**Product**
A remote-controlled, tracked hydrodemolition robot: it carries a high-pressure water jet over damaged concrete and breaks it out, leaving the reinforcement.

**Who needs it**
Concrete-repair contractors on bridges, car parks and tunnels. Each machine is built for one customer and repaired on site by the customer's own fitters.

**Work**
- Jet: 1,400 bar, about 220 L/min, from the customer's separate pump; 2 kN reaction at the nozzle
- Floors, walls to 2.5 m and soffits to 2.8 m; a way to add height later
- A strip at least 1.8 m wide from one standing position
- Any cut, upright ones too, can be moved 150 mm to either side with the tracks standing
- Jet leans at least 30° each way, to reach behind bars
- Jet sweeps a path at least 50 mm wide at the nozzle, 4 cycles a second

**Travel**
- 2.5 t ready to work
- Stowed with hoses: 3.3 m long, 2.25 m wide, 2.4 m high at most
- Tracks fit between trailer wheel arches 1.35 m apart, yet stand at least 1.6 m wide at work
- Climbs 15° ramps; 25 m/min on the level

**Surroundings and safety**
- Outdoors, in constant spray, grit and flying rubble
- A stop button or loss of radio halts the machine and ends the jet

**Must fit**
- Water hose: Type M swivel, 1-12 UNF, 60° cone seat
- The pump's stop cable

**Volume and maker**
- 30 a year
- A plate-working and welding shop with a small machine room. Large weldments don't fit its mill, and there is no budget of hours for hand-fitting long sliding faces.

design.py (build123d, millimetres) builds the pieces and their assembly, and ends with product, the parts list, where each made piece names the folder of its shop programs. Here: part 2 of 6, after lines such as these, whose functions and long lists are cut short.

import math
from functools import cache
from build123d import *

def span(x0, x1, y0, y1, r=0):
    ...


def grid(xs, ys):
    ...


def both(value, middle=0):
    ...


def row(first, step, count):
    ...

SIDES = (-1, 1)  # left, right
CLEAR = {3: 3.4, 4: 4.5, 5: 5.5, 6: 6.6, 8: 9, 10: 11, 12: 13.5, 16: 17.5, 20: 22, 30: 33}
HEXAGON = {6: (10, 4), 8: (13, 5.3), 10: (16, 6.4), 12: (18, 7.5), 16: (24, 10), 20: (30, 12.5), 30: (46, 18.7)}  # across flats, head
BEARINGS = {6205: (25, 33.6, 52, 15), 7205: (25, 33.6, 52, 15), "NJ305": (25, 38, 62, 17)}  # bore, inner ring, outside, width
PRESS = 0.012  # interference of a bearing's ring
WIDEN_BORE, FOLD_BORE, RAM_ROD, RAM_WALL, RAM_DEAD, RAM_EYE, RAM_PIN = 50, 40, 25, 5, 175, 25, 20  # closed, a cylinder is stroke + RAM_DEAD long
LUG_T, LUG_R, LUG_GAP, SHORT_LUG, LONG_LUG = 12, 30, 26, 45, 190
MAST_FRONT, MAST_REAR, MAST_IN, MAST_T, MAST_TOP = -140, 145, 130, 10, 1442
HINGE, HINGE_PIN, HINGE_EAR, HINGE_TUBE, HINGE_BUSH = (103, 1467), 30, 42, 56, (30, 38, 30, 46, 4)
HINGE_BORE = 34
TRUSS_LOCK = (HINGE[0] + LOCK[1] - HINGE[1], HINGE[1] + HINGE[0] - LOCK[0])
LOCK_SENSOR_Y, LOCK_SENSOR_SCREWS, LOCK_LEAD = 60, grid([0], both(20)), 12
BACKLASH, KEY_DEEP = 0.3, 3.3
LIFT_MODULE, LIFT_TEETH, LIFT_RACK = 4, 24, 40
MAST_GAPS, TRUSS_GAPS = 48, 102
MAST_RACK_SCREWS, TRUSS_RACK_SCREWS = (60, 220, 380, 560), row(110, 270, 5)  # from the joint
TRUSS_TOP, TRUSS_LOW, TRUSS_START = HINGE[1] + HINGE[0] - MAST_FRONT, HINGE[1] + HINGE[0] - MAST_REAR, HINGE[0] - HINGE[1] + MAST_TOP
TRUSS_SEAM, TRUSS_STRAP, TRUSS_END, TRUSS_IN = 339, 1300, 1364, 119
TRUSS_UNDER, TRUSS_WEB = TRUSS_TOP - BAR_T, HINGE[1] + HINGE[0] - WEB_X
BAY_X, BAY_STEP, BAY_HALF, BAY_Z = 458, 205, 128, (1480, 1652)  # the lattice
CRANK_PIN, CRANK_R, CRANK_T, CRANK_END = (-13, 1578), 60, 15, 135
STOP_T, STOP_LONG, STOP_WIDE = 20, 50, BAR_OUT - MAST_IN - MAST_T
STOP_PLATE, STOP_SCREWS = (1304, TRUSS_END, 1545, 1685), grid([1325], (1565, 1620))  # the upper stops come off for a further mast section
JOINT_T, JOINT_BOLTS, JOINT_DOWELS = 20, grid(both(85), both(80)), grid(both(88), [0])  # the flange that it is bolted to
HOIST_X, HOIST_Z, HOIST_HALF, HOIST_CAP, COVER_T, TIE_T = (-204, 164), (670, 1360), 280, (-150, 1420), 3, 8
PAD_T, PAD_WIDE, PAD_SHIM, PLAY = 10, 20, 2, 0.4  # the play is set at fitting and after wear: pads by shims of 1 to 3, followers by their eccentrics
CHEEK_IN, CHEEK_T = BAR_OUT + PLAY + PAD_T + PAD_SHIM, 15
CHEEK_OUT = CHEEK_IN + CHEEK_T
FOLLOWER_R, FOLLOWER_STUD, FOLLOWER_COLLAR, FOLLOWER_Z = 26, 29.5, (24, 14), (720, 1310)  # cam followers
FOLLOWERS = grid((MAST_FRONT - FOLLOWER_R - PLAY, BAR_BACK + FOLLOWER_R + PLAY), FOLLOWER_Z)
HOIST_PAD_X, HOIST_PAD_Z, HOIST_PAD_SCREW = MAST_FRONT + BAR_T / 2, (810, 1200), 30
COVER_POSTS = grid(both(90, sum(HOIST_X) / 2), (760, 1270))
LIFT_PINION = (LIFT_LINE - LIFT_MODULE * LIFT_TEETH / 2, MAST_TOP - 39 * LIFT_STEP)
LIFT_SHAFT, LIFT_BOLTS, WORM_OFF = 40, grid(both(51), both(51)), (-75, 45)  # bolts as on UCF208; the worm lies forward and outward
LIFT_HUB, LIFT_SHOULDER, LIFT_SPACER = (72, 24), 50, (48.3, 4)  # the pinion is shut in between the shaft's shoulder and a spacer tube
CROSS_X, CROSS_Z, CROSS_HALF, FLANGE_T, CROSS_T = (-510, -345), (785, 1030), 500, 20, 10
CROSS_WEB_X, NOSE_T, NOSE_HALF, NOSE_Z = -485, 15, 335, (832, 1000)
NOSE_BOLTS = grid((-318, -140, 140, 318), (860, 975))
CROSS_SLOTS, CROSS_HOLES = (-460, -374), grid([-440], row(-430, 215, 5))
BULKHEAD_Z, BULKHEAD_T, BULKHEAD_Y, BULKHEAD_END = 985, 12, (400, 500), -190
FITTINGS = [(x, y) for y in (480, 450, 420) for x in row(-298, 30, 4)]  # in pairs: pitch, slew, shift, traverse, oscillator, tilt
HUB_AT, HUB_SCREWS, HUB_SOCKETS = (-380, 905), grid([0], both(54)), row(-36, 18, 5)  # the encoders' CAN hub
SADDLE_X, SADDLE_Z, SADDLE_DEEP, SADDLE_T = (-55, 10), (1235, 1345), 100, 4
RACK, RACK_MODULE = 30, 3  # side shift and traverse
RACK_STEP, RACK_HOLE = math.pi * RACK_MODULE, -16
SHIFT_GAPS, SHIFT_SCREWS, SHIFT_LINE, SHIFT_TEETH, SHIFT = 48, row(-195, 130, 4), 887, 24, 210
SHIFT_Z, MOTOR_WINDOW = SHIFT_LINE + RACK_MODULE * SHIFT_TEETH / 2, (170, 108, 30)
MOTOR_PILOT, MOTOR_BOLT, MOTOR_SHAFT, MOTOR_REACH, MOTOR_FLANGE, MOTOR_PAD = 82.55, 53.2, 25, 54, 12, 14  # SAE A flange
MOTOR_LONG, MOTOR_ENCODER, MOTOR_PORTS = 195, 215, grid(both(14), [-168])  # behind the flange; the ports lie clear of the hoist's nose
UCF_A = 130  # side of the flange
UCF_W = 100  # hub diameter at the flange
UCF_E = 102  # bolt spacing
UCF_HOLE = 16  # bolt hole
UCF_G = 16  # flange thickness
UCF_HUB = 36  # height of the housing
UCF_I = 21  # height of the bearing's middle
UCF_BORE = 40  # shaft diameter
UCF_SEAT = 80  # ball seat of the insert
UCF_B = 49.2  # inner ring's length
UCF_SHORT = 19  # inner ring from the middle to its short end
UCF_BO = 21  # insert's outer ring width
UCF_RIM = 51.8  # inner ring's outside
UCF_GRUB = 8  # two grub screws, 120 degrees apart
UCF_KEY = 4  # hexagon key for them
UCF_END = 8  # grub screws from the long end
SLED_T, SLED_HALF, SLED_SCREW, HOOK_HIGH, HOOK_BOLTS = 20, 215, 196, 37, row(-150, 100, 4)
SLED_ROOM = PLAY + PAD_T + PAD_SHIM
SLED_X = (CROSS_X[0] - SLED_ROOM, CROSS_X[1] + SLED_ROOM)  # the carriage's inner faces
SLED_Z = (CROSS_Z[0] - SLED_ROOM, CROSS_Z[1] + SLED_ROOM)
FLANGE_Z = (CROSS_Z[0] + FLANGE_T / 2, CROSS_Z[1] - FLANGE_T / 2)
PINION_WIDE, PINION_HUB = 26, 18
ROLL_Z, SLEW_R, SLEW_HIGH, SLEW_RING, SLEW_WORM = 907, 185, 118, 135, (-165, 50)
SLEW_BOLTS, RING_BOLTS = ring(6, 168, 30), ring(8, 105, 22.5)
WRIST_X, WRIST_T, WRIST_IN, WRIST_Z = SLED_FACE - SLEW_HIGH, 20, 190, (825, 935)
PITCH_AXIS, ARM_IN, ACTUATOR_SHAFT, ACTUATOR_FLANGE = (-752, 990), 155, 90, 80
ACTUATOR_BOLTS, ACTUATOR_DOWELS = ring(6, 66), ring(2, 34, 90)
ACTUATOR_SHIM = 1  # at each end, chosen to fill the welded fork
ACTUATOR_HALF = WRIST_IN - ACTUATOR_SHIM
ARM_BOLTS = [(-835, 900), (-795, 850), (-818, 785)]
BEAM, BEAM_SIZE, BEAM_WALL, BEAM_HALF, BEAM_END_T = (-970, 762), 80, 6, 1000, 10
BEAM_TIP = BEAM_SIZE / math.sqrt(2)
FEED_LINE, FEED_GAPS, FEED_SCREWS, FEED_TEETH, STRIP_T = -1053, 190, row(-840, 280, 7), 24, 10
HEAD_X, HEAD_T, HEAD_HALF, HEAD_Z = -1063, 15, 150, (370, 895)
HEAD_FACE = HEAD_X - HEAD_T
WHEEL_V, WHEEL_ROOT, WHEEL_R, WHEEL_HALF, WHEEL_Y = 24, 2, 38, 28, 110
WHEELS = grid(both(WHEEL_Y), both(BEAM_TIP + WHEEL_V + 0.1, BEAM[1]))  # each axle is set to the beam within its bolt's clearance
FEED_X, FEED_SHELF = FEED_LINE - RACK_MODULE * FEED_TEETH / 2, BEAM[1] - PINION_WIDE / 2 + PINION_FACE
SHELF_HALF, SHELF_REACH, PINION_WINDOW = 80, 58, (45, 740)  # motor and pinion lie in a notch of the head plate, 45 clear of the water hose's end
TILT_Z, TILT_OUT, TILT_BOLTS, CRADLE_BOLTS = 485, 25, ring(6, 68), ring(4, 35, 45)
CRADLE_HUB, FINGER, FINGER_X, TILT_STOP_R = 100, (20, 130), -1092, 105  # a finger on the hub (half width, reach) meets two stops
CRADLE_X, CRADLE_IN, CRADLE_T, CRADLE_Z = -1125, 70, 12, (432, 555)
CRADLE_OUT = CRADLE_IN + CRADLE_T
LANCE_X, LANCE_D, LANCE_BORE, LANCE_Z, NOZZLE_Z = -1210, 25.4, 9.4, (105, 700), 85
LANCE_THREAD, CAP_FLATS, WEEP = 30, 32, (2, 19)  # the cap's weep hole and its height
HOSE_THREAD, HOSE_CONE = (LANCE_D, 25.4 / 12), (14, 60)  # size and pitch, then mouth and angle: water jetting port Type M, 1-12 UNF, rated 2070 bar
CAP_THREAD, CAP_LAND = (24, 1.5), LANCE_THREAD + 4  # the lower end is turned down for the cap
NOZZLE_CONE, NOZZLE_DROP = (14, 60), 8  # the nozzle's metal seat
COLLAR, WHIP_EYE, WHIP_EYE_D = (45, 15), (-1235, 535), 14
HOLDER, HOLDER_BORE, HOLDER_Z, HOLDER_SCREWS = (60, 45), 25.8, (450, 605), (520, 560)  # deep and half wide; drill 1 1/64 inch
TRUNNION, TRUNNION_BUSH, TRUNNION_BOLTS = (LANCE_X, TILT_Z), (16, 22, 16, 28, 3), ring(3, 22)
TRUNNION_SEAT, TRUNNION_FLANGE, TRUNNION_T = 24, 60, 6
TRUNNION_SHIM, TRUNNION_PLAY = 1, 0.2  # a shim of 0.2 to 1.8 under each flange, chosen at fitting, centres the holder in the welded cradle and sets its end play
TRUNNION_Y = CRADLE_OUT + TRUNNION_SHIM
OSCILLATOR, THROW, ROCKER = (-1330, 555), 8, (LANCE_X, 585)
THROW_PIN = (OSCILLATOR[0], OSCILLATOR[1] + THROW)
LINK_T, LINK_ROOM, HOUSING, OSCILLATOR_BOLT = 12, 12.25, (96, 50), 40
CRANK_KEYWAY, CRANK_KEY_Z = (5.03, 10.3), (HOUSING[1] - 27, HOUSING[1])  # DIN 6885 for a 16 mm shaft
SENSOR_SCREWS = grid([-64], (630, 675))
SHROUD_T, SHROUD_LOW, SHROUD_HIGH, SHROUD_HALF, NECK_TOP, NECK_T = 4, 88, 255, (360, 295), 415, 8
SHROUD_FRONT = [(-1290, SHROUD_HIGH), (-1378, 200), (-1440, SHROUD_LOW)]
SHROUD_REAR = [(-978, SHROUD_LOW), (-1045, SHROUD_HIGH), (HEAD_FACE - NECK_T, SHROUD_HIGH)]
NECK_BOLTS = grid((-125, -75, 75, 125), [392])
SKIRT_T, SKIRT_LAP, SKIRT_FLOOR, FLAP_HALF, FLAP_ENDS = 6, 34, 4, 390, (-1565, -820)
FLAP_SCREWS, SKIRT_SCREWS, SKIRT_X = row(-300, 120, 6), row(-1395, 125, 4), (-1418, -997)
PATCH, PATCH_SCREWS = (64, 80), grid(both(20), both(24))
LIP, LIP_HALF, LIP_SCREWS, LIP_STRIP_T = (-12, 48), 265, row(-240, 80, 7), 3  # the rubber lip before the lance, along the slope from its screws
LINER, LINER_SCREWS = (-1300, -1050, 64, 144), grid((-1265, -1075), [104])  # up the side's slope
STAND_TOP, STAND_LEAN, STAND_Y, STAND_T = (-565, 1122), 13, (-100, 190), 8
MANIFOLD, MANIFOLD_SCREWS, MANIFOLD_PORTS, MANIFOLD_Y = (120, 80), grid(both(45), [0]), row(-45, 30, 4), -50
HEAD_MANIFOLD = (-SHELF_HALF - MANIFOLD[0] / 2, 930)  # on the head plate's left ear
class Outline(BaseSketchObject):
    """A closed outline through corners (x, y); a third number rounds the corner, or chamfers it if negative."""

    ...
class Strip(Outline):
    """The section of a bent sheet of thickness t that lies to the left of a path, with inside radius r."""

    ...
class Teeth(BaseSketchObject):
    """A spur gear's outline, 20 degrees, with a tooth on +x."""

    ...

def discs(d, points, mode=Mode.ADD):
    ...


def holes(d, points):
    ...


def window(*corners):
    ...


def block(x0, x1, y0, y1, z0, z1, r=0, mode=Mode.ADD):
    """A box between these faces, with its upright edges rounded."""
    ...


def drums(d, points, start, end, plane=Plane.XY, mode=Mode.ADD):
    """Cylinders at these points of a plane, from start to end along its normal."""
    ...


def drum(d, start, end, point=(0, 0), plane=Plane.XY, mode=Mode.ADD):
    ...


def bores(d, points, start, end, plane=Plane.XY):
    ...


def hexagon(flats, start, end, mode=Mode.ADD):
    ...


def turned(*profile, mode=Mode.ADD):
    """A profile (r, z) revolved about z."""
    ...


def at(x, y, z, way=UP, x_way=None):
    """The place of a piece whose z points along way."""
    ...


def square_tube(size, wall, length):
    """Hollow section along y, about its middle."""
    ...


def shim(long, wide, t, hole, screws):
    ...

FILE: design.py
def make_stop_plate():
    with BuildPart() as p:
        with BuildSketch(Plane.XZ):
            Outline(*span(*STOP_PLATE, 3))
            holes(CLEAR[12], STOP_SCREWS)
        extrude(amount=MAST_T / 2, both=True)
    return p.part


def rack(module, gaps, size, start):
    """A square rack along x from start, pitch line on z = 0; it begins and ends in the middle of a gap."""
    step, flank = math.pi * module, math.tan(math.radians(20))
    half = lambda z: (step - BACKLASH) / 4 - z * flank
    with BuildSketch(Plane.XZ) as side:
        Outline((start, module - size), (start + gaps * step, module - size), (start + gaps * step, -1.25 * module),
                *[(start + (k + 0.5) * step + s * half(z), z) for k in range(gaps)[::-1] for s, z in ((1, -1.25 * module), (1, module), (-1, module), (-1, -1.25 * module))], (start, -1.25 * module))
    extrude(side.sketch, amount=size / 2, both=True)


def lift_rack(gaps, screws):
    with BuildPart() as p:
        rack(LIFT_MODULE, gaps, LIFT_RACK, 0)
        bores(10, grid(screws, [0]), LIFT_MODULE - LIFT_RACK, LIFT_MODULE - LIFT_RACK + 22)
    return p.part


def make_mast_rack():
    return lift_rack(MAST_GAPS, MAST_RACK_SCREWS)


def make_truss_rack():
    return lift_rack(TRUSS_GAPS, TRUSS_RACK_SCREWS)


def make_truss_foot():
    with BuildPart() as p:
        with BuildSketch(Plane.XZ):
            Outline((HINGE[0], TRUSS_LOW), (TRUSS_SEAM, TRUSS_LOW), (TRUSS_SEAM, TRUSS_UNDER), (TRUSS_START, TRUSS_UNDER), (TRUSS_START, HINGE[1]))
            discs(2 * HINGE_EAR, [HINGE])
            holes(HINGE_TUBE + 0.3, [HINGE])
            holes(16, [TRUSS_LOCK])
            window((142, BAY_Z[1], 14), (292, BAY_Z[1], 14), (292, BAY_Z[0] - 10, 12), (142, 1580, 20))
        extrude(amount=MAST_T / 2, both=True)
    return p.part


def make_truss_side():
    low, high = BAY_Z
    with BuildPart() as p:
        with BuildSketch(Plane.XZ):
            Outline(*span(TRUSS_SEAM, TRUSS_STRAP, TRUSS_LOW, TRUSS_UNDER))
            first, *middle, last = row(BAY_X, BAY_STEP, 5)
            window((first - 44, high, 12), (first + BAY_HALF, high, 12), (first + 8, low - 5, 10), (first - 44, low + 75, 20))
            for k, x in enumerate(middle):
                base, tip = (high, low - 20) if k % 2 else (low, high + 20)
                window((x - BAY_HALF, base, 12), (x + BAY_HALF, base, 12), (x, tip, 12))
            window((last - BAY_HALF - 15, high, 12), (last, high, 12), (last, low - 25, 10))
        extrude(amount=MAST_T / 2, both=True)
    return p.part


def make_truss_strap():
    with BuildPart() as p:
        block(TRUSS_STRAP, TRUSS_END, *both(MAST_T / 2), TRUSS_LOW, TRUSS_UNDER)
        bores(12, STOP_SCREWS, *both(MAST_T / 2), Plane.XZ)
    return p.part


def make_truss_web():
    notch = TRUSS_IN - CRANK_T - 2
    with BuildPart() as p:
        with BuildSketch():
            Outline((TRUSS_START + 1, -notch), (CRANK_END + 4, -notch, 4), (CRANK_END + 4, -TRUSS_IN), (TRUSS_END, -TRUSS_IN), (TRUSS_END, TRUSS_IN), (CRANK_END + 4, TRUSS_IN), (CRANK_END + 4, notch, 4), (TRUSS_START + 1, notch))
            holes(CLEAR[10], [(TRUSS_START + s, 0) for s in TRUSS_RACK_SCREWS])
            with Locations(*grid([TRUSS_LOCK[0]], both(LOCK_SENSOR_Y))):
                holes(LOCK_LEAD, [(0, 0)])
                holes(4, LOCK_SENSOR_SCREWS)
        extrude(amount=-MAST_T)
    return p.part


def make_truss_back():
    with BuildPart() as p:
        with BuildSketch():
            Outline(*span(HINGE[0] + 45, TRUSS_END, *both(TRUSS_IN)))
            holes(40, [(TRUSS_START + TRUSS_RACK_SCREWS[0], 0)])
            with Locations(*[(TRUSS_START + s, 0) for s in TRUSS_RACK_SCREWS[1:]]):
                RectangleRounded(130, 150, 30, mode=Mode.SUBTRACT)
        extrude(amount=TIE_T)
    return p.part


def truss_wall(t, bolts=(), dowels=()):
    low, high = TRUSS_LOW + TIE_T, TRUSS_WEB - MAST_T
    with BuildPart() as p:
        with BuildSketch(Plane.YZ):
            Outline(*span(*both(TRUSS_IN), low, high, -12))
            with Locations((0, (low + high) / 2)):
                holes(120, [(0, 0)])
                if bolts:
                    holes(CLEAR[16], bolts)
                    holes(16, dowels)
        extrude(amount=-t)
    return p.part


def make_truss_diaphragm():
    return truss_wall(MAST_T)


def make_truss_flange():
    return truss_wall(JOINT_T, JOINT_BOLTS, JOINT_DOWELS)


def make_lock_sensor():
    """Its sprung plunger points to +y and follows the lock screw's end."""
    axis = TRUSS_LOCK[1] - TRUSS_WEB
    with BuildPart() as p:
        block(-10, 10, -30, 30, 0, 2 * axis, 2)
        drum(6, -30, LOCK_SENSOR_Y + CRANK_T - TRUSS_IN, (0, axis), Plane.XZ)
        bores(CLEAR[4], LOCK_SENSOR_SCREWS, 0, 2 * axis)
    return p.part


def make_truss_crank():
    with BuildPart() as p:
        with BuildSketch(Plane.XZ):
            Outline((CRANK_END, 1503), (CRANK_END, TRUSS_UNDER - 3), (62, TRUSS_UNDER - 3, 5), (CRANK_PIN[0] - 1.41 * CRANK_R, CRANK_PIN[1], CRANK_R), (20, 1462, 10), (65, 1503, 10))
            holes(RAM_PIN + 0.2, [CRANK_PIN])
            holes(16, [TRUSS_LOCK])
        extrude(amount=CRANK_T / 2, both=True)
    return p.part


def make_crank_ring():
    with BuildPart() as p:
        turned(*span(24, 38, 0, TIE_T))
    return p.part


def make_crank_sleeve():
    with BuildPart() as p:
        turned(*span(RAM_PIN / 2 + 0.25, 20, LUG_GAP / 2, TRUSS_IN - CRANK_T))
    return p.part


def make_hinge_tube():
    _, seat, length, _, lip = HINGE_BUSH
    half = MAST_IN - lip - 0.2
    end = [(HINGE_BORE / 2, half - length), (seat / 2, half - length), (seat / 2, half, -0.5), (HINGE_TUBE / 2, half, -1)]
    with BuildPart() as p:
        turned(*end, *[(r, -z, *edge) for r, z, *edge in end[::-1]])
    return p.part


def capped_pin(d, half):
    with BuildPart() as p:
        turned((0, -half), (d / 2, -half, -1), (d / 2, half, -1), (0, half))
        for s in SIDES:
            bores(10, [(0, 0)], s * half, s * (half - 24))
    return p.part


def make_hinge_pin():
    return capped_pin(HINGE_PIN - 0.06, MAST_IN + MAST_T)


def make_crank_pin():
    return capped_pin(RAM_PIN - 0.1, TRUSS_IN)


def make_pin_cap():
    with BuildPart() as p:
        turned(*span(CLEAR[10] / 2, 22, 0, 4))
    return p.part


# ---------------------------------------------------------------- hoist and cross beam
def make_hoist_cheek():
    nose = CROSS_X[1] + NOSE_T
    with BuildPart() as p:
        with BuildSketch(Plane.XZ):
            Outline((HOIST_X[0], HOIST_Z[0], 5), (HOIST_X[1], HOIST_Z[0], 5), (HOIST_X[1], HOIST_CAP[1], 5), HOIST_CAP, (HOIST_X[0], HOIST_Z[1]), (HOIST_X[0], 1150, 30), (-250, 1040, 30), (-295, NOSE_Z[1], 10), (nose, NOSE_Z[1]), (nose, NOSE_Z[0]), (HOIST_X[0], 770, 30))
            window(*span(-40, 110, 820, 1210, 40))
            holes(FOLLOWER_COLLAR[0], FOLLOWERS)
            holes(CLEAR[8], [(HOIST_PAD_X, z + dz) for z in HOIST_PAD_Z for dz in both(HOIST_PAD_SCREW)])
            with Locations(LIFT_PINION):
                holes(LIFT_SHAFT + 20, [(0, 0)])
                holes(12, LIFT_BOLTS)
        extrude(amount=CHEEK_T / 2, both=True)
    return p.part


def make_hoist_back():
    with BuildPart() as p:
        block(-TIE_T, 0, *both(CHEEK_IN), HOIST_Z[0], HOIST_CAP[1])
    return p.part


def make_hoist_front():
    with BuildPart() as p:
        with BuildSketch(Plane.YZ):
            Outline(*span(*both(CHEEK_IN), 1040, HOIST_Z[1] - 8))
            with Locations(*grid(both(100), [1265])):
                SlotOverall(130, 10, mode=Mode.SUBTRACT)
        extrude(amount=TIE_T)
    return p.part


def make_hoist_nose():
    with BuildPart() as p:
        with BuildSketch(Plane.YZ):
            Outline(*span(*both(NOSE_HALF), *NOSE_Z, 10))
            holes(CLEAR[12], NOSE_BOLTS)
            with Locations((0, SHIFT_Z)):
                RectangleRounded(*MOTOR_WINDOW, mode=Mode.SUBTRACT)
        extrude(amount=NOSE_T)
    return p.part


def make_front_cap():
    slope = math.dist((HOIST_X[0], HOIST_Z[1]), HOIST_CAP)
    with BuildPart() as p:
        with BuildSketch():
            Outline((2, -HOIST_HALF + 4), (slope, -CHEEK_OUT), (slope, CHEEK_OUT), (2, HOIST_HALF - 4))
        extrude(amount=COVER_T)
    return p.part


def make_side_cap():
    slope = math.dist((HOIST_HALF, HOIST_Z[1]), (CHEEK_OUT, HOIST_CAP[1]))
    with BuildPart() as p:
        with BuildSketch():
            Outline((HOIST_X[0] + 4, 3), (HOIST_X[1], 3), (HOIST_X[1], slope - 1.2), (HOIST_CAP[0] + 2, slope - 1.2))
        extrude(amount=COVER_T / 2, both=True)
    return p.part


def make_hoist_cover():
    half = (HOIST_X[1] - HOIST_X[0]) / 2
    with BuildPart() as p:
        with BuildSketch(Plane.XY.offset(HOIST_Z[0])):
            Strip([(half, CHEEK_OUT + 1), (half, HOIST_HALF), (-half, HOIST_HALF), (-half, CHEEK_OUT + 1)], COVER_T)
        extrude(amount=HOIST_Z[1] - HOIST_Z[0])
        for s in SIDES:  # room for the lift gear, and a way for hoses
            block(*sorted((s * (half - 12), s * half)), CHEEK_OUT, HOIST_HALF, HOIST_Z[0], 1060, mode=Mode.SUBTRACT)
        bores(CLEAR[8], [(x - sum(HOIST_X) / 2, z) for x, z in COVER_POSTS], -HOIST_HALF, -CHEEK_OUT, Plane.XZ)
    return p.part


def make_cover_post():
    high = HOIST_HALF - COVER_T - CHEEK_OUT
    with BuildPart() as p:
        turned((0, 0), (10, 0, -0.5), (10, high, -0.5), (0, high))
        bores(8, [(0, 0)], high - 18, high)
    return p.part


def make_hose_saddle():
    with BuildPart() as p:
        with BuildSketch(Plane.YZ.offset(SADDLE_X[0])):
            Strip([(0, SADDLE_Z[1]), (-SADDLE_DEEP, SADDLE_Z[1]), (-SADDLE_DEEP, SADDLE_Z[0]), (0, SADDLE_Z[0])], SADDLE_T, 12)
        extrude(amount=SADDLE_X[1] - SADDLE_X[0])
    return p.part


def wear_pad(screw):
    with BuildPart() as p:
        with BuildSketch():
            Rectangle(2 * screw + 30, PAD_WIDE)
            holes(8, grid(both(screw), [0]))
        extrude(amount=PAD_T)
    return p.part


def pad_shim(screw):
    return shim(2 * screw + 30, PAD_WIDE, PAD_SHIM, CLEAR[8], grid(both(screw), [0]))


def make_hoist_pad():
    return wear_pad(HOIST_PAD_SCREW)


def make_hoist_shim():
    return pad_shim(HOIST_PAD_SCREW)


def make_cam_follower():
    """KRE 52 on a spacing collar; the stud points to +z."""
    d, long = FOLLOWER_COLLAR
    with BuildPart() as p:
        turned((0, -36), (FOLLOWER_R, -36, -1), (FOLLOWER_R, -12, -1), (18, -12), (18, 0), (d / 2, 0), (d / 2, long, -0.5), (10, long), (10, FOLLOWER_STUD, -1), (0, FOLLOWER_STUD))
    return p.part


def make_follower_nut():
    with BuildPart() as p:
        hexagon(30, 0, 10)
        bores(20, [(0, 0)], 0, 10)
    return p.part


def make_lift_gear():
    """Worm gearbox; z is its output and points away from the cheek, y is up."""
    x, z = WORM_OFF
    with BuildPart() as p:
        block(-65, 65, -65, 65, 0, UCF_G, 14)
        turned((0, UCF_G), (60, UCF_G), (78, 22), (78, 66, -8), (0, 66))
        drum(62, -75, 75, (x, z), Plane.XZ)
        drum(80, 75, 125, (x, z), Plane.XZ)  # brake
        bores(26, LIFT_BOLTS, UCF_G, 90)
        bores(CLEAR[12], LIFT_BOLTS, 0, UCF_G)
        bores(LIFT_SHAFT + 0.1, [(0, 0)], 0, 58)
        bores(60.1, [(0, 0)], 24.9, 50.1)
    return p.part


def make_lift_motor():
    with BuildPart() as p:
        drum(80, 125, 225, WORM_OFF, Plane.XZ)
        drum(70, 225, 245, WORM_OFF, Plane.XZ)
        drums(22, [(WORM_OFF[0] + dx, WORM_OFF[1]) for dx in both(17)], 245, 275, Plane.XZ)
    return p.part


def make_lift_shaft():
    with BuildPart() as p:
        drum(LIFT_SHAFT, -2 * CHEEK_OUT - 54, 55)
        drum(60, 25, 50)
        drum(LIFT_SHOULDER, LIFT_RACK / 2 - CHEEK_OUT, -2)
        block(0, LIFT_SHAFT / 2 + 3, -6, 6, -CHEEK_OUT - 40, -CHEEK_OUT + 18)  # key 12 x 8
    return p.part


def make_lift_spacer():
    d, wall = LIFT_SPACER
    with BuildPart() as p:
        turned(*span(d / 2 - wall, d / 2, LIFT_RACK / 2 + LIFT_HUB[1], CHEEK_OUT + UCF_I - UCF_SHORT))
    return p.part


def pinion(module, teeth, wide, hub, hub_long, bore, key, screw):
    """Teeth from z = 0 up, the hub above them; keyway to DIN 6885 on +x, set screw over the key."""
    with BuildPart() as p:
        with BuildSketch():
            Teeth(module, teeth)
        extrude(amount=wide)
        turned((0, wide), (hub / 2, wide), (hub / 2, wide + hub_long, -1), (0, wide + hub_long))
        turned((0, 0), (bore / 2 + 0.5, 0), (bore / 2, 0.5), (bore / 2, wide + hub_long - 0.5), (bore / 2 + 0.5, wide + hub_long), (0, wide + hub_long), mode=Mode.SUBTRACT)
        block(0, bore / 2 + KEY_DEEP, *both(key / 2 + 0.025), 0, wide + hub_long, mode=Mode.SUBTRACT)
        bores(screw, [(0, wide + hub_long / 2)], 0, hub / 2, Plane.YZ)
    return p.part


def make_lift_pinion():
    return pinion(LIFT_MODULE, LIFT_TEETH, LIFT_RACK, *LIFT_HUB, LIFT_SHAFT + 0.03, 12, 8)


def make_ucf_housing():
    with BuildPart() as housing:
        with BuildSketch():
            RectangleRounded(UCF_A, UCF_A, (UCF_A - UCF_E) / 2)
        extrude(amount=UCF_G)
        fillet(housing.edges().group_by(Axis.Z)[-1], 1.5)
        with Locations((0, 0, UCF_G)):
            Cone(UCF_W / 2 - 0.5, 0.46 * UCF_W, UCF_HUB - UCF_G, align=(Align.CENTER, Align.CENTER, Align.MIN))
        with Locations(Pos(0, 0, (UCF_G + UCF_HUB) / 2 + 1) * Rot(0, 0, -90) * Rot(0, 90, 0)):  # the grease nipple
            Cylinder(3.5, UCF_W / 2 + 4, align=(Align.CENTER, Align.CENTER, Align.MIN))
            Cylinder(2.2, UCF_W / 2 + 8, align=(Align.CENTER, Align.CENTER, Align.MIN))
        with Locations((0, 0, UCF_I)):
            Sphere(UCF_SEAT / 2 + 0.05, mode=Mode.SUBTRACT)  # the insert swivels in this seat
        with Locations((0, 0, UCF_I / 2)):
            Box(UCF_SEAT + 0.1, UCF_BO + 0.6, UCF_I, mode=Mode.SUBTRACT)  # the insert goes in here, turned on edge
        Cylinder(0.42 * UCF_A, 0.7 * UCF_G, mode=Mode.SUBTRACT)  # the back is hollow
        with GridLocations(UCF_E, UCF_E, 2, 2):
            Cylinder(UCF_HOLE / 2, 3 * UCF_G, mode=Mode.SUBTRACT)
    return housing.part


def make_ucf_outer_ring():
    with BuildPart() as ring:
        Sphere(UCF_SEAT / 2)
        Cylinder(UCF_SEAT, UCF_BO, mode=Mode.INTERSECT)
        Cylinder(UCF_RIM / 2 + 0.05, UCF_BO, mode=Mode.SUBTRACT)
        with Locations((0, 0, -UCF_BO / 2), (0, 0, UCF_BO / 2)):
            Cylinder(0.2 * UCF_RIM + 0.3 * UCF_SEAT, 2.4, mode=Mode.SUBTRACT)  # the seals lie a little deep
    return Pos(0, 0, UCF_I) * ring.part


def make_ucf_inner_ring():
    with BuildPart() as ring:
        Cylinder(UCF_RIM / 2, UCF_B, align=(Align.CENTER, Align.CENTER, Align.MIN))
        chamfer(ring.edges().filter_by(GeomType.CIRCLE), 0.6)
        Cylinder(UCF_BORE / 2, 3 * UCF_B, mode=Mode.SUBTRACT)
        for turn in (-100, 20):
            side = Pos(0, 0, UCF_B - UCF_END) * Rot(0, 0, turn) * Pos(UCF_RIM / 2, 0, 0) * Rot(0, 90, 0)
            with Locations(side):
                Cylinder(UCF_GRUB / 2, 1.6, mode=Mode.SUBTRACT)  # a grub screw, just under the surface
            with BuildSketch(Plane(side)):
                RegularPolygon(UCF_KEY / math.sqrt(3), 6)
            extrude(amount=-3, mode=Mode.SUBTRACT)
    return Pos(0, 0, UCF_I - UCF_SHORT) * ring.part


def make_cross_flange():
    with BuildPart() as p:
        with BuildSketch():
            Outline(*span(*CROSS_X, *both(CROSS_HALF), 5))
            holes(CLEAR[20], CROSS_HOLES[1:-1])
            holes(12, [CROSS_HOLES[0], CROSS_HOLES[-1]])
        extrude(amount=FLANGE_T)
    return p.part


def make_cross_front_web():
    with BuildPart() as p:
        with BuildSketch(Plane.YZ):
            Outline(*span(*both(CROSS_HALF - CROSS_T), CROSS_Z[0] + FLANGE_T, CROSS_Z[1] - FLANGE_T))
            for y in (*both(194), *both(388)):
                window(*span(*both(82, y), 925, 985, 12))
            holes(MOTOR_PILOT + 4, [(0, SHIFT_Z)])
        extrude(amount=CROSS_T)
    return p.part


def make_cross_rear_web():
    with BuildPart() as p:
        with BuildSketch(Plane.YZ):
            Outline(*span(*both(CROSS_HALF - CROSS_T), CROSS_Z[0] + FLANGE_T, CROSS_Z[1] - FLANGE_T))
            holes(12, NOSE_BOLTS)
            with Locations(HUB_AT):
                holes(6, HUB_SCREWS)
            with Locations((0, SHIFT_Z)):
                RectangleRounded(*MOTOR_WINDOW, mode=Mode.SUBTRACT)
        extrude(amount=-NOSE_T)
    return p.part


def make_motor_pad():
    with BuildPart() as p:
        with BuildSketch():
            RectangleRounded(150, 110, 15)
            holes(MOTOR_PILOT + 0.25, [(0, 0)])
            holes(12, grid(both(MOTOR_BOLT), [0]))
        extrude(amount=MOTOR_PAD)
    return p.part

def make_cross_end():
    with BuildPart() as p:
        with BuildSketch(Plane.XZ):
            Outline(*span(*CROSS_X, CROSS_Z[0] + FLANGE_T, CROSS_Z[1] - FLANGE_T))
            for x in CROSS_SLOTS:
                window(*span(*both(15, x), 868, 998, 3))
        extrude(amount=CROSS_T / 2, both=True)
    return p.part


def light_rack(gaps, screws):
    with BuildPart() as p:
        rack(RACK_MODULE, gaps, RACK, -gaps * RACK_STEP / 2)
        bores(CLEAR[8], grid(screws, [RACK_HOLE]), *both(RACK / 2), Plane.XZ)
    return p.part


def make_shift_rack():
    return light_rack(SHIFT_GAPS, SHIFT_SCREWS)


def make_bulkhead():
    with BuildPart() as p:
        with BuildSketch():
            Outline((CROSS_X[1], BULKHEAD_Y[0]), (BULKHEAD_END, BULKHEAD_Y[0], 8), (BULKHEAD_END, BULKHEAD_Y[1], 8), (CROSS_X[1], BULKHEAD_Y[1]))
            holes(16, FITTINGS)
        extrude(amount=BULKHEAD_T / 2, both=True)
    return p.part


def make_can_hub():
    with BuildPart() as p:
        block(-15, 15, -62, 62, 0, 14, 5)
        drums(15, grid([0], HUB_SOCKETS), 14, 34)  # keyed plugs M12
        bores(CLEAR[6], HUB_SCREWS, 0, 14)
    return p.part


def make_fitting():
    """Bulkhead union with the crimped sleeves of its two hoses."""
    with BuildPart() as p:
        hexagon(22, 0, 12)
        turned((0, -60), (7.5, -60, -1), (7.5, -BULKHEAD_T - 2), (8, -BULKHEAD_T - 2), (8, 18), (10.5, 18), (10.5, 65, -1), (0, 65))
    return p.part


# ---------------------------------------------------------------- shift carriage, slew drive and wrist
def make_sled_plate():
    low, high = SLED_Z[0] - SLED_T, SLED_Z[1] + SLED_T
    with BuildPart() as p:
        with BuildSketch(Plane.YZ):
            Outline(*span(*both(SLED_HALF), low, high))
            discs(2 * SLEW_R, [(0, ROLL_Z)])
            holes(CLEAR[12], [(y, ROLL_Z + z) for y, z in SLEW_BOLTS])
            holes(CLEAR[8], grid(both(SLED_SCREW), FLANGE_Z))
            holes(8, grid(SHIFT_SCREWS, [SHIFT_LINE + RACK_HOLE]))
        extrude(amount=-SLED_T)
    return p.part


def make_sled_shelf():
    with BuildPart() as p:
        with BuildSketch():
            Outline(*span(SLED_X[0], SLED_X[1] + SLED_T, *both(SLED_HALF)))
            holes(CLEAR[8], grid([CROSS_HOLES[0][0]], both(SLED_SCREW)))
            holes(CLEAR[10], grid([SLED_X[1] + SLED_T / 2], HOOK_BOLTS))
        extrude(amount=SLED_T / 2, both=True)
    return p.part


def make_sled_hook():
    with BuildPart() as p:
        with BuildSketch(Plane.YZ):
            Outline(*span(*both(SLED_HALF), 0, HOOK_HIGH))
            holes(CLEAR[8], grid(both(SLED_SCREW), [SLED_ROOM + FLANGE_T / 2]))
        extrude(amount=SLED_T)
        bores(10, grid([SLED_T / 2], HOOK_BOLTS), 0, 28)
    return p.part


def make_sled_pad():
    return wear_pad(SLED_SCREW)


def make_sled_shim():
    return pad_shim(SLED_SCREW)


def make_orbital_motor():
    """The shaft points to +z from the flange's face."""
    with BuildPart() as p:
        with BuildSketch():
            Outline((-100, 0, 20), (0, -56, 48), (100, 0, 20), (0, 56, 48))
            holes(CLEAR[12], grid(both(MOTOR_BOLT), [0]))
        extrude(amount=-MOTOR_FLANGE)
        turned((0, 8), (MOTOR_PILOT / 2, 8, -1), (MOTOR_PILOT / 2, -100), (43, -100), (43, -145), (41, -145), (41, -MOTOR_LONG, -4), (0, -MOTOR_LONG))
        block(-26, 26, -46, 0, *both(22, MOTOR_PORTS[0][1]), 6)  # port block, G3/8, behind the brake
        drum(28, -MOTOR_ENCODER, -MOTOR_LONG)
        bores(MOTOR_SHAFT + 0.1, [(0, 0)], -60.1, 8)
        bores(36.1, [(0, 0)], -50.1, -19.9)
    return p.part


def make_motor_shaft():
    with BuildPart() as p:
        turned((0, -60), (MOTOR_SHAFT / 2, -60), (MOTOR_SHAFT / 2, MOTOR_REACH, -1), (0, MOTOR_REACH))
        drum(36, -50, -20)
        block(0, MOTOR_SHAFT / 2 + 3, -4, 4, 13, MOTOR_REACH - 4)  # key 8 x 7
    return p.part


def make_shift_pinion():
    return pinion(RACK_MODULE, SHIFT_TEETH, PINION_WIDE, 48, PINION_HUB, MOTOR_SHAFT + 0.03, 8, 6)


def make_feed_pinion():
    return pinion(RACK_MODULE, FEED_TEETH, PINION_WIDE, 48, PINION_HUB, MOTOR_SHAFT + 0.03, 8, 6)


def make_slew_housing():
    """z is the axis and y is up; the worm lies below."""
    with BuildPart() as p:
        turned((70, 0), (SLEW_R, 0), (SLEW_R, 22), (SLEW_R - 6, 26), (SLEW_R - 6, 83, -6), (70, 83))
        drum(92, -170, 170, SLEW_WORM, Plane.YZ)
        drum(SLEW_RING * 2 + 0.2, 20, SLEW_HIGH, mode=Mode.SUBTRACT)
        drum(SLEW_RING * 2 + 24.2, 39.9, 70.1, mode=Mode.SUBTRACT)  # worm wheel and ball race
        bores(12, SLEW_BOLTS, 0, 24)
    return p.part


def make_slew_motor():
    with BuildPart() as p:
        drum(98, 170, 184, SLEW_WORM, Plane.YZ)
        drum(84, 184, 310, SLEW_WORM, Plane.YZ)
        drum(28, 310, 330, SLEW_WORM, Plane.YZ)  # encoder
        block(250, 300, SLEW_WORM[0] - 46, SLEW_WORM[0], *both(26, SLEW_WORM[1]), 5)
    return p.part


def make_slew_ring():
    with BuildPart() as p:
        turned((70, 20.1), (SLEW_RING, 20.1), (SLEW_RING, 40), (SLEW_RING + 12, 40), (SLEW_RING + 12, 70), (SLEW_RING, 70), (SLEW_RING, SLEW_HIGH, -2), (70, SLEW_HIGH))
        bores(12, RING_BOLTS, SLEW_HIGH - 24, SLEW_HIGH)
    return p.part


def make_wrist_back():
    with BuildPart() as p:
        with BuildSketch(Plane.YZ):
            Outline(*span(*both(WRIST_IN), *WRIST_Z))
            with Locations((0, ROLL_Z)):
                Circle(SLEW_RING - 3)
                holes(CLEAR[12], RING_BOLTS)
        extrude(amount=-WRIST_T)
    return p.part


def make_wrist_cheek():
    x, z = PITCH_AXIS
    with BuildPart() as p:
        with BuildSketch(Plane.XZ):
            Outline((WRIST_X, WRIST_Z[0]), (WRIST_X, z + 10, 30), (x + 45, z + 105, 18), (x - 80, z, 45), (x, z - 75, 15), (x, WRIST_Z[0], 6))
            with Locations(PITCH_AXIS):
                holes(30.4, [(0, 0)])
                holes(12, ACTUATOR_DOWELS)
        extrude(amount=WRIST_T / 2, both=True)
    return p.part


def make_actuator_shaft():
    r, half = ACTUATOR_SHAFT / 2, ACTUATOR_HALF
    with BuildPart() as p:
        turned((0, -half), (r, -half, -1), (r, -100), (r + 7, -100), (r + 7, 100), (r, 100), (r, half, -1), (0, half))
        for s in SIDES:
            bores(30, [(0, 0)], s * half, s * (half - 45))
            bores(12, ACTUATOR_DOWELS, s * half, s * (half - 22))
    return p.part


def make_actuator_shim():
    with BuildPart() as p:
        with BuildSketch():
            Circle(ACTUATOR_SHAFT / 2)
            holes(CLEAR[30], [(0, 0)])
            holes(CLEAR[12], ACTUATOR_DOWELS)
        extrude(amount=ACTUATOR_SHIM)
    return p.part


def make_actuator_barrel():
    r = ACTUATOR_SHAFT / 2 + 0.05
    end = [(r + 7, 100.1), (r, 100.1), (r, ARM_IN), (ACTUATOR_FLANGE, ARM_IN), (ACTUATOR_FLANGE, ARM_IN - 17), (58, ARM_IN - 17), (58, 40), (61, 38)]
    with BuildPart() as p:
        turned(*end, *[(x, -z) for x, z in end[::-1]])
        block(-22, 22, -78, -53, -50, 50, 4)  # load-holding valves
        block(-15, 15, -74, -53, 70, 110, 4)  # angle sensor
        for s in SIDES:
            bores(10, ACTUATOR_BOLTS, s * ARM_IN, s * (ARM_IN - 17))
    return p.part


def make_pitch_arm():
    x, z = PITCH_AXIS
    with BuildPart() as p:
        with BuildSketch(Plane.XZ):
            Outline((x - 45, z + 64), (x - 113, z + 5, 15), (x - 113, 745, 20), (x, 738, 20), (x + 10, z - 60))
            with Locations(PITCH_AXIS):
                Circle(ACTUATOR_FLANGE)
                holes(ACTUATOR_SHAFT + 3, [(0, 0)])
                holes(CLEAR[10], ACTUATOR_BOLTS)
            holes(CLEAR[16], ARM_BOLTS)
        extrude(amount=WRIST_T / 2, both=True)
    return p.part


def make_dowel(d, length):
    with BuildPart() as p:
        turned((0, 0), (d / 2, 0, -d / 10), (d / 2, length, -d / 10), (0, length))
        bores(d / 2, [(0, 0)], length - d, length)  # thread for the puller
    return p.part


# ---------------------------------------------------------------- feed beam
def make_feed_beam():
    return square_tube(BEAM_SIZE, BEAM_WALL, 2 * (BEAM_HALF - BEAM_END_T))


def make_beam_bracket():
    x, z = BEAM[0] + BEAM_TIP, BEAM[1]
    with BuildPart() as p:
        with BuildSketch(Plane.XZ):
            Outline((x, z), (x - 26, z + 26), (x + 18, z + 42, 15), (-862, 935, 15), (-820, 930, 15), (-765, 870, 15), (-765, 742, 15), (x + 10, z - 40, 15), (x - 26, z - 26))
            holes(16, ARM_BOLTS)
        extrude(amount=WRIST_T / 2, both=True)
    return p.part


def make_rack_strip():
    with BuildPart() as p:
        with BuildSketch():
            Outline(*span(FEED_LINE - RACK_MODULE, BEAM[0] - BEAM_TIP + RACK / 2, *both(FEED_GAPS * RACK_STEP / 2)))
            holes(8, grid([FEED_LINE - RACK_HOLE], FEED_SCREWS))
        extrude(amount=STRIP_T)
    return p.part


def make_feed_rack():
    return light_rack(FEED_GAPS, FEED_SCREWS)


def make_beam_plug():
    size = BEAM_SIZE - 2 * BEAM_WALL - 0.3
    with BuildPart() as p:
        with BuildSketch():
            RectangleRounded(size, size, 5, rotation=45)
            holes(16, [(0, 0)])
        extrude(amount=-WRIST_T)
    return p.part


def make_beam_end():
    with BuildPart() as p:
        with BuildSketch(Plane.XZ):
            Outline((0, -78, 5), (78, 0, 5), (45, 33, 5), (45, 120, 5), (-45, 120, 5), (-45, 33, 5), (-78, 0, 5))
            holes(CLEAR[16], [(0, 0)])
        extrude(amount=BEAM_END_T / 2, both=True)
    return p.part


# ---------------------------------------------------------------- head
def make_head_plate():
    (low, top), (gap, sill), step = HEAD_Z, PINION_WINDOW, FEED_SHELF - HEAD_T
    ear_y, (ear_low, ear_top) = -SHELF_HALF - MANIFOLD[0], both(MANIFOLD[1] / 2, HEAD_MANIFOLD[1])
    with BuildPart() as p:
        with BuildSketch(Plane.YZ):
            Outline((-HEAD_HALF, low, 15), (HEAD_HALF, low, 15), (HEAD_HALF, top, 15), (SHELF_HALF, top, 8), (SHELF_HALF, step), (gap, step), (gap, sill, 8),
                    (-gap, sill, 8), (-gap, step), (-SHELF_HALF, step), (-SHELF_HALF, ear_top, 8), (ear_y, ear_top, 8), (ear_y, ear_low, 15), (-HEAD_HALF, ear_low - 30, 15))
            holes(CLEAR[16], WHEELS)
            holes(10, NECK_BOLTS)
            with Locations(HEAD_MANIFOLD):
                holes(8, MANIFOLD_SCREWS)
            with Locations((0, TILT_Z)):
                holes(104, [(0, 0)])
                holes(CLEAR[8], TILT_BOLTS)
        extrude(amount=-HEAD_T)
    return p.part


def make_motor_shelf():
    with BuildPart() as p:
        with BuildSketch():
            Outline(*[(FEED_X + u * SHELF_REACH, v * SHELF_HALF, 45 if u < 0 else 20) for u, v in ((1, -1), (1, 1), (-1, 1), (-1, -1))])
            holes(MOTOR_PILOT + 0.25, [(FEED_X, 0)])
            holes(12, grid([FEED_X], both(MOTOR_BOLT)))
        extrude(amount=-HEAD_T)
    return p.part


def make_wheel():
    """Hardened; the groove's flanks and both seats are ground."""
    seat, wide = BEARINGS[7205][2] - PRESS, BEARINGS[7205][3]
    groove = WHEEL_R - WHEEL_V
    end = [(18, WHEEL_HALF - wide), (seat / 2, WHEEL_HALF - wide), (seat / 2, WHEEL_HALF, -0.5), (31, WHEEL_HALF, -0.5), (31, groove + 4, 1), (WHEEL_R, groove + 4, -0.5), (WHEEL_R, groove)]
    with BuildPart() as p:
        turned(*end, (WHEEL_V, 0, WHEEL_ROOT), *[(r, -z, *edge) for r, z, *edge in end[::-1]])
    return p.part


def make_wheel_axle():
    seat = BEAM[0] - WHEEL_HALF - HEAD_X
    end = seat + 2 * WHEEL_HALF - 0.5  # short of the bearings, so that the bolt clamps the inner rings on their spacer
    with BuildPart() as p:
        turned((0, 0), (22, 0, -1), (22, seat - 3, -1), (16, seat - 3), (16, seat), (12.49, seat), (12.49, end, -0.5), (0, end))
        bores(16, [(0, 0)], 0, 30)
        bores(16, [(0, 0)], end - 29, end)
    return p.part


def make_wheel_spacer():
    """Matched at fitting to the wheel's shoulder, 0 to 0.03 longer, so that the balls carry none of the bolt's pull."""
    with BuildPart() as p:
        turned(*span(12.6, 16, *both(WHEEL_HALF - BEARINGS[7205][3]), -0.3))
    return p.part


def make_tilt_housing():
    """z is the axis and y is up; the worm lies above."""
    with BuildPart() as p:
        turned((0, 0), (80, 0), (80, -73, -6), (0, -73))
        drum(66, -70, 60, (85, -37), Plane.YZ)
        drum(28, -95, -70, (85, -37), Plane.YZ)  # encoder
        drum(100.2, -60.1, 0, mode=Mode.SUBTRACT)
        drum(116.2, -50.1, -24.9, mode=Mode.SUBTRACT)
        bores(8, TILT_BOLTS, -18, 0)
    return p.part


def make_tilt_motor():
    with BuildPart() as p:
        drum(60, 60, 150, (85, -37), Plane.YZ)
        block(100, 150, 55, 135, -150, -60, 4)  # load-holding valves
    return p.part


def make_tilt_ring():
    with BuildPart() as p:
        drum(100, -60, TILT_OUT)
        drum(116, -50, -25)
        bores(10, CRADLE_BOLTS, TILT_OUT - 22, TILT_OUT)
    return p.part


def make_cradle_hub():
    long = HEAD_X - TILT_OUT - CRADLE_X
    with BuildPart() as p:
        turned(*span(20, CRADLE_HUB / 2, 0, long, -1))
        bores(CLEAR[10], CRADLE_BOLTS, 0, long)
    return p.part


def make_tilt_finger():
    half, reach = FINGER
    with BuildPart() as p:
        with BuildSketch(Plane.YZ):
            Outline((-half, 0), (half, 0), (half, reach, 4), (-half, reach, 4))
            holes(CRADLE_HUB, [(0, 0)])
        extrude(amount=-STOP_T)
    return p.part


def make_cradle_back():
    with BuildPart() as p:
        with BuildSketch(Plane.YZ):
            Outline((-CRADLE_OUT, CRADLE_Z[0]), (CRADLE_OUT, CRADLE_Z[0]), (CRADLE_OUT, CRADLE_Z[1], 10), (-40, CRADLE_Z[1] + 30, 15), (-40, 692, 8), (-CRADLE_OUT, 692, 8))
            holes(CLEAR[10], [(y, TILT_Z + z) for y, z in CRADLE_BOLTS])
            holes(6, SENSOR_SCREWS)
        extrude(amount=-HEAD_T)
    return p.part


def cradle_side(*nose):
    back = CRADLE_X - HEAD_T
    with BuildSketch(Plane.XZ) as side:
        Outline((back, CRADLE_Z[0]), (back, CRADLE_Z[1]), *nose, (LANCE_X - 45, CRADLE_Z[0], 15))
        with Locations(TRUNNION):
            holes(TRUNNION_SEAT, [(0, 0)])
            holes(6, TRUNNION_BOLTS)
    extrude(side.sketch, amount=CRADLE_T / 2, both=True)


def make_cradle_side():
    with BuildPart() as p:
        cradle_side((LANCE_X - 45, CRADLE_Z[1], 15))
        bores(WHIP_EYE_D, [WHIP_EYE], *both(CRADLE_T), Plane.XZ)
    return p.part


def make_oscillator_side():
    x, z = OSCILLATOR
    with BuildPart() as p:
        cradle_side((x + 70, CRADLE_Z[1], 15), (x + 40, z + 50, 25), (x - 60, z + 50, 45), (x - 60, z - 45, 30))
        bores(44, [OSCILLATOR], *both(CRADLE_T), Plane.XZ)
        bores(8, grid(both(OSCILLATOR_BOLT, x), [z]), *both(CRADLE_T), Plane.XZ)
    return p.part


def make_trunnion():
    shoulder = HOLDER[1] + TRUNNION_BUSH[4] + TRUNNION_PLAY / 2 - TRUNNION_Y
    flange, pilot, journal, tip = TRUNNION_FLANGE / 2, TRUNNION_SEAT / 2 - 0.02, TRUNNION_BUSH[0] / 2 - 0.02, shoulder - TRUNNION_BUSH[2]
    with BuildPart() as p:
        turned((0, TRUNNION_T), (flange, TRUNNION_T, -1), (flange, 0), (pilot, 0), (pilot, shoulder, -0.5), (journal, shoulder), (journal, tip, -1), (0, tip))
        bores(CLEAR[6], TRUNNION_BOLTS, 0, TRUNNION_T)
    return p.part


def make_trunnion_shim():
    with BuildPart() as p:
        with BuildSketch():
            Circle(TRUNNION_FLANGE / 2)
            holes(TRUNNION_SEAT + 1, [(0, 0)])
            holes(CLEAR[8], TRUNNION_BOLTS)
        extrude(amount=TRUNNION_SHIM)
    return p.part


def make_lance_holder():
    deep, half = HOLDER
    with BuildPart() as p:
        block(*both(deep / 2), *both(half), *HOLDER_Z)
        bores(HOLDER_BORE, [(0, 0)], *HOLDER_Z)
        for s in SIDES:
            bores(TRUNNION_BUSH[1], [(0, TILT_Z)], s * half, s * (half - 16), Plane.XZ)
        bores(10, [(0, ROCKER[1])], half, half - 22, Plane.XZ)
        bores(10, grid([0], HOLDER_SCREWS), -deep / 2, 0, Plane.YZ)
    return p.part


def cone_depth(cone, d):
    """How deep a cone (mouth, angle) has narrowed to d."""
    return (cone[0] - d) / 2 / math.tan(math.radians(cone[1] / 2))


def lance_seats():
    """The profiles (r, z) of the nozzle's seat and of the hose's, each from its mouth inward."""
    low, top = LANCE_Z
    return ([(NOZZLE_CONE[0] / 2, low), (LANCE_BORE / 2, low + cone_depth(NOZZLE_CONE, LANCE_BORE))],
            [(HOSE_CONE[0] / 2, top), (LANCE_BORE / 2, top - cone_depth(HOSE_CONE, LANCE_BORE))])


def lance_outside():
    """The outer profile (r, z), from the nozzle's end up."""
    (low, top), land = LANCE_Z, CAP_THREAD[0] / 2
    return [(land, low, -1), (land, low + CAP_LAND), (LANCE_D / 2, low + CAP_LAND + 1), (LANCE_D / 2, top, -1.5)]


def make_lance():
    nozzle, hose = lance_seats()
    with BuildPart() as p:  # both ends are threaded; the seats are ground after hardening
        turned(*nozzle[::-1], *lance_outside(), *hose)
    return p.part


def make_lance_collar():
    d, high = COLLAR
    screw = ((LANCE_D + d) / 4, high / 2)
    with BuildPart() as p:
        turned(*span(LANCE_D / 2, d / 2, 0, high, -0.5))
        block(0, d, *both(0.75), 0, high, mode=Mode.SUBTRACT)
        bores(10.5, [screw], 6, d, Plane.XZ)
        drum(6, -6, 6, screw, Plane.XZ)  # its screw, across the slit
        drum(10, 6, 12, screw, Plane.XZ)
    return p.part


def make_nozzle_cap():
    top = LANCE_Z[0] - NOZZLE_Z + 20
    with BuildPart() as p:
        hexagon(CAP_FLATS, 0, top)
        turned((8, 0), (20, 0), (20, 12), mode=Mode.SUBTRACT)
        turned((0, 0), (3, 0), (3, 12), (11.25, 12), (11.25, 18), (CAP_THREAD[0] / 2, 18), (CAP_THREAD[0] / 2, top), (0, top), mode=Mode.SUBTRACT)
        bores(WEEP[0], [(0, WEEP[1])], 0, CAP_FLATS, Plane.XZ)
    return p.part


def make_nozzle():
    cone = lambda d: (d / 2, NOZZLE_DROP + cone_depth(NOZZLE_CONE, d))
    foot, tip = cone(16.5), cone(11)
    with BuildPart() as p:
        turned((1.5, 0), (11.1, 0), (11.1, foot[1]), foot, tip, (LANCE_BORE / 2, tip[1]), (1.5, 3))
    return p.part


def make_oscillator_housing():
    seat, wide = BEARINGS[6205][2] - PRESS, BEARINGS[6205][3]
    d, long = HOUSING
    with BuildPart() as p:
        turned((seat / 2, 0, -0.5), (d / 2, 0, -1), (d / 2, long, -1), (23, long), (23, 2 * wide), (seat / 2, 2 * wide))
        bores(CLEAR[8], grid(both(OSCILLATOR_BOLT), [0]), 0, long)
    return p.part


def make_oscillator_crank():
    face, grip, r = HOLDER[1] + LINK_ROOM - CRADLE_OUT, 2 * BEARINGS[6205][3], (BEARINGS[6205][0] + PRESS) / 2
    with BuildPart() as p:  # groove for a circlip DIN 471 25 x 1.2
        turned((0, face), (20, face, -1), (20, -2), (15.5, -2), (15.5, 0), (r, 0), (r, grip), (11.95, grip), (11.95, grip + 1.3), (r, grip + 1.3), (r, HOUSING[1] - 4, -0.5), (0, HOUSING[1] - 4))
        bores(16.03, [(0, 0)], HOUSING[1] - 30, HOUSING[1])
        block(0, CRANK_KEYWAY[1], *both(CRANK_KEYWAY[0] / 2), *CRANK_KEY_Z, mode=Mode.SUBTRACT)
        bores(10, [(0, THROW)], face, face + 20)
    return p.part


def make_oscillator_motor():
    with BuildPart() as p:
        with BuildSketch():
            Outline((-75, 0, 14), (0, -42, 32), (75, 0, 14), (0, 42, 32))
            holes(CLEAR[8], grid(both(OSCILLATOR_BOLT), [0]))
        extrude(amount=10)
        turned((0, 10), (30, 10), (30, 100, -4), (0, 100))
        drums(20, grid(both(17), [0]), -100, -20, Plane.YZ.shift_origin((0, 0, 72)))  # hose fittings
        bores(16.1, [(0, 0)], 0, 45.1)
        bores(24.1, [(0, 0)], 14.9, 35.1)
    return p.part


def make_oscillator_shaft():
    with BuildPart() as p:
        drum(16, -27, 45)
        drum(24, 15, 35)
        block(0, 10, -2.5, 2.5, -25, -6)  # key 5 x 5
    return p.part


def make_link():
    long = math.dist(THROW_PIN, ROCKER)
    with BuildPart() as p:
        with BuildSketch():
            SlotCenterPoint((long / 2, 0), (0, 0), 34)
            holes(18, [(0, 0), (long, 0)])
        extrude(amount=LINK_T / 2, both=True)
    return p.part


def make_link_bush():
    with BuildPart() as p:
        turned(*span(6, 9, 0, LINK_T, -0.4))
    return p.part


def make_shoulder_screw():
    with BuildPart() as p:
        turned((0, -15), (5, -15, -0.6), (5, 0), (5.98, 0), (5.98, LINK_ROOM), (9, LINK_ROOM), (9, LINK_ROOM + 9, -1), (0, LINK_ROOM + 9))
        hexagon(6, LINK_ROOM + 4, LINK_ROOM + 9, Mode.SUBTRACT)
    return p.part


def make_tilt_sensor():
    with BuildPart() as p:
        block(-18, 18, -36, 36, 0, 56, 4)
        bores(CLEAR[6], grid([0], both(22.5)), 0, 10)
        bores(12, grid([0], both(22.5)), 10, 56)
    return p.part


# ---------------------------------------------------------------- shroud
def shroud_half(z):
    return SHROUD_HALF[0] + (SHROUD_HALF[1] - SHROUD_HALF[0]) * (z - SHROUD_LOW) / (SHROUD_HIGH - SHROUD_LOW)


def rim(low, high):
    """The plane of a shroud panel at its rim: x runs up the slope, z points outward."""
    up = Vector(high[0] - low[0], 0, high[1] - low[1]).normalized()
    return Plane((low[0], 0, low[1]), x_dir=up, z_dir=Vector(-up.Z, 0, up.X) * math.copysign(1, up.X))


def slope(side, low, high):
    """The plane through two lines (y, z) along x; its y runs up the slope."""
    return at(0, side * low[0], low[1], (0, low[1] - high[1], side * (high[0] - low[0])))


FRONT_RIM, REAR_RIM = rim(*SHROUD_FRONT[:0:-1]), rim(*SHROUD_REAR[:2])
LIP_SEAT = rim(*SHROUD_FRONT[1::-1]).location * Pos(math.dist(*SHROUD_FRONT[:2]) + LIP[0], 0, 0) * Rot(0, 0, -90)  # x across, y up the slope
SIDE_SLOPE = (SHROUD_HALF[0], SHROUD_LOW), (SHROUD_HALF[1], SHROUD_HIGH)
GUSSET_SLOPE = (SHROUD_HALF[1], SHROUD_HIGH), (HEAD_HALF + 4, NECK_TOP)


def shroud_panel(path, plane):
    """A bent panel whose ends are cut to the leaning sides."""
    waist = shroud_half(path[1][1]) - 1.3
    with BuildPart() as p:
        with BuildSketch(Plane.XZ):
            Strip(path, SHROUD_T)
        extrude(amount=waist, both=True)
        for a, b in (path[:2], path[:0:-1]):
            if a[1] < b[1]:  # the lower facet widens
                long = math.dist(a, b) - 12
                with BuildSketch(plane):
                    Outline((0, -shroud_half(a[1])), (long, -waist), (long, waist), (0, shroud_half(a[1])))
                extrude(amount=-SHROUD_T)
            elif a[1] > b[1]:  # the upper one narrows
                upper, long = rim(b, a), math.dist(a, b)
                with BuildSketch(upper):
                    for s in SIDES:
                        Outline((6, s * waist), (long, s * shroud_half(a[1])), (long, s * FLAP_HALF), (6, s * FLAP_HALF))
                extrude(amount=-SHROUD_T, mode=Mode.SUBTRACT)
        bores(CLEAR[6], grid([SKIRT_LAP / 2], FLAP_SCREWS), 0, -SHROUD_T, plane)
    return p.part


def make_shroud_front():
    with BuildPart() as p:
        add(shroud_panel(SHROUD_FRONT, FRONT_RIM))
        bores(6, grid(LIP_SCREWS, [0]), 0, -SHROUD_T, Plane(LIP_SEAT))
    return p.part


def make_shroud_rear():
    return shroud_panel(SHROUD_REAR, REAR_RIM)


def make_shroud_side():
    up = lambda z: (z - SHROUD_LOW) * math.dist(*SIDE_SLOPE) / (SHROUD_HIGH - SHROUD_LOW)
    with BuildPart() as p:
        with BuildSketch():
            Outline(*[(x, up(z)) for x, z in SHROUD_FRONT + SHROUD_REAR[:2]])
            holes(CLEAR[6], grid(SKIRT_SCREWS, [SKIRT_LAP / 2]))
            holes(CLEAR[8], LINER_SCREWS)
        extrude(amount=SHROUD_T / 2, both=True)
    return p.part


def make_shroud_liner():
    with BuildPart() as p:
        with BuildSketch():
            Outline(*span(*LINER, 8))
            holes(8, LINER_SCREWS)
        extrude(amount=SKIRT_T / 2, both=True)
    return p.part


def make_shroud_lip():
    with BuildPart() as p:
        with BuildSketch():
            Outline(*span(*both(LIP_HALF), *LIP, 5))
            holes(CLEAR[6], grid(LIP_SCREWS, [0]))
        extrude(amount=SKIRT_T)
    return p.part


def make_shroud_gusset():
    high = math.dist(*GUSSET_SLOPE)
    with BuildPart() as p:
        with BuildSketch():
            Outline((SHROUD_FRONT[0][0], 0), (SHROUD_REAR[1][0], 0), (HEAD_FACE + 6, high), (HEAD_FACE - 45, high))
        extrude(amount=SHROUD_T / 2, both=True)
    return p.part


def make_shroud_neck():
    (low_y, low), (high_y, high) = GUSSET_SLOPE
    with BuildPart() as p:
        with BuildSketch(Plane.YZ):
            Outline((-low_y, low), (low_y, low), (high_y, high), (-high_y, high))
            holes(CLEAR[10], NECK_BOLTS)
        extrude(amount=-NECK_T)
    return p.part


def flap(plane, end):
    """Rubber that hangs from behind a panel and lies out over the ground."""
    top = plane.from_local_coords((SKIRT_LAP, 0, -SHROUD_T - SKIRT_T))
    floor = top - plane.x_dir * ((top.Z - SKIRT_FLOOR) / plane.x_dir.Z)
    path = [(top.X, top.Z), (floor.X, SKIRT_FLOOR), (end, SKIRT_FLOOR)]
    with BuildPart() as p:
        with BuildSketch(Plane.XZ):
            Strip(path if end > floor.X else path[::-1], SKIRT_T, 25)
        extrude(amount=FLAP_HALF, both=True)
        with BuildSketch(plane):
            for s in SIDES:
                Outline((-40, s * FLAP_HALF), (-4, s * (SHROUD_HALF[0] - 30)), (SKIRT_LAP, s * (SHROUD_HALF[0] - 30)), (SKIRT_LAP, s * FLAP_HALF))
            discs(CLEAR[6], grid([SKIRT_LAP / 2], FLAP_SCREWS))
        extrude(amount=-SHROUD_T - SKIRT_T - 1, mode=Mode.SUBTRACT)
        bores(CLEAR[6], [(x + u, y + v) for x, y in patches(end) for u, v in PATCH_SCREWS], SKIRT_FLOOR, SKIRT_FLOOR + SKIRT_T)
    return p.part


def patches(end):
    return grid([end - math.copysign(PATCH[0] / 2, end - LANCE_X)], both(FLAP_HALF - PATCH[1] / 2))


def make_front_flap():
    return flap(FRONT_RIM, FLAP_ENDS[0])


def make_rear_flap():
    return flap(REAR_RIM, FLAP_ENDS[1])


def make_flap_patch():
    with BuildPart() as p:
        with BuildSketch():
            RectangleRounded(*PATCH, 5)
            holes(CLEAR[6], PATCH_SCREWS)
        extrude(amount=SKIRT_T)
    return p.part


def make_side_skirt():
    with BuildPart() as p:
        with BuildSketch():
            Outline((SKIRT_X[0] + 6, SKIRT_LAP), (SKIRT_X[0] - 8, 0), (SKIRT_X[0] - 22, -88), (SKIRT_X[1] + 14, -88), (SKIRT_X[1] + 5, 0), (SKIRT_X[1] - 6, SKIRT_LAP))
            holes(CLEAR[6], grid(SKIRT_SCREWS, [SKIRT_LAP / 2]))
        extrude(amount=SKIRT_T / 2, both=True)
    return p.part


def clamp_strip(screws, hole=6, t=SKIRT_T):
    with BuildPart() as p:
        with BuildSketch():
            Outline(*span(screws[0] - 9, screws[-1] + 9, -10, 10, 3))
            holes(hole, grid(screws, [0]))
        extrude(amount=t / 2, both=True)
    return p.part


def make_lip_strip():
    return clamp_strip(LIP_SCREWS, CLEAR[6], LIP_STRIP_T)


def make_flap_strip():
    return clamp_strip(FLAP_SCREWS)


def make_skirt_strip():
    return clamp_strip(SKIRT_SCREWS)


def make_nut(d, high):
    with BuildPart() as p:
        hexagon(HEXAGON[d][0], 0, high)
        bores(d, [(0, 0)], 0, high)
    return p.part


def make_lock_nut():
    with BuildPart() as p:
        add(make_nut(6, 5.2))
        turned((3, 5.2), (4.7, 5.2), (4.7, 7, -0.7), (3, 7))
    return p.part


# ---------------------------------------------------------------- hose supports
STAND = Plane((STAND_TOP[0], 0, STAND_TOP[1])).rotated((0, -STAND_LEAN, 0))
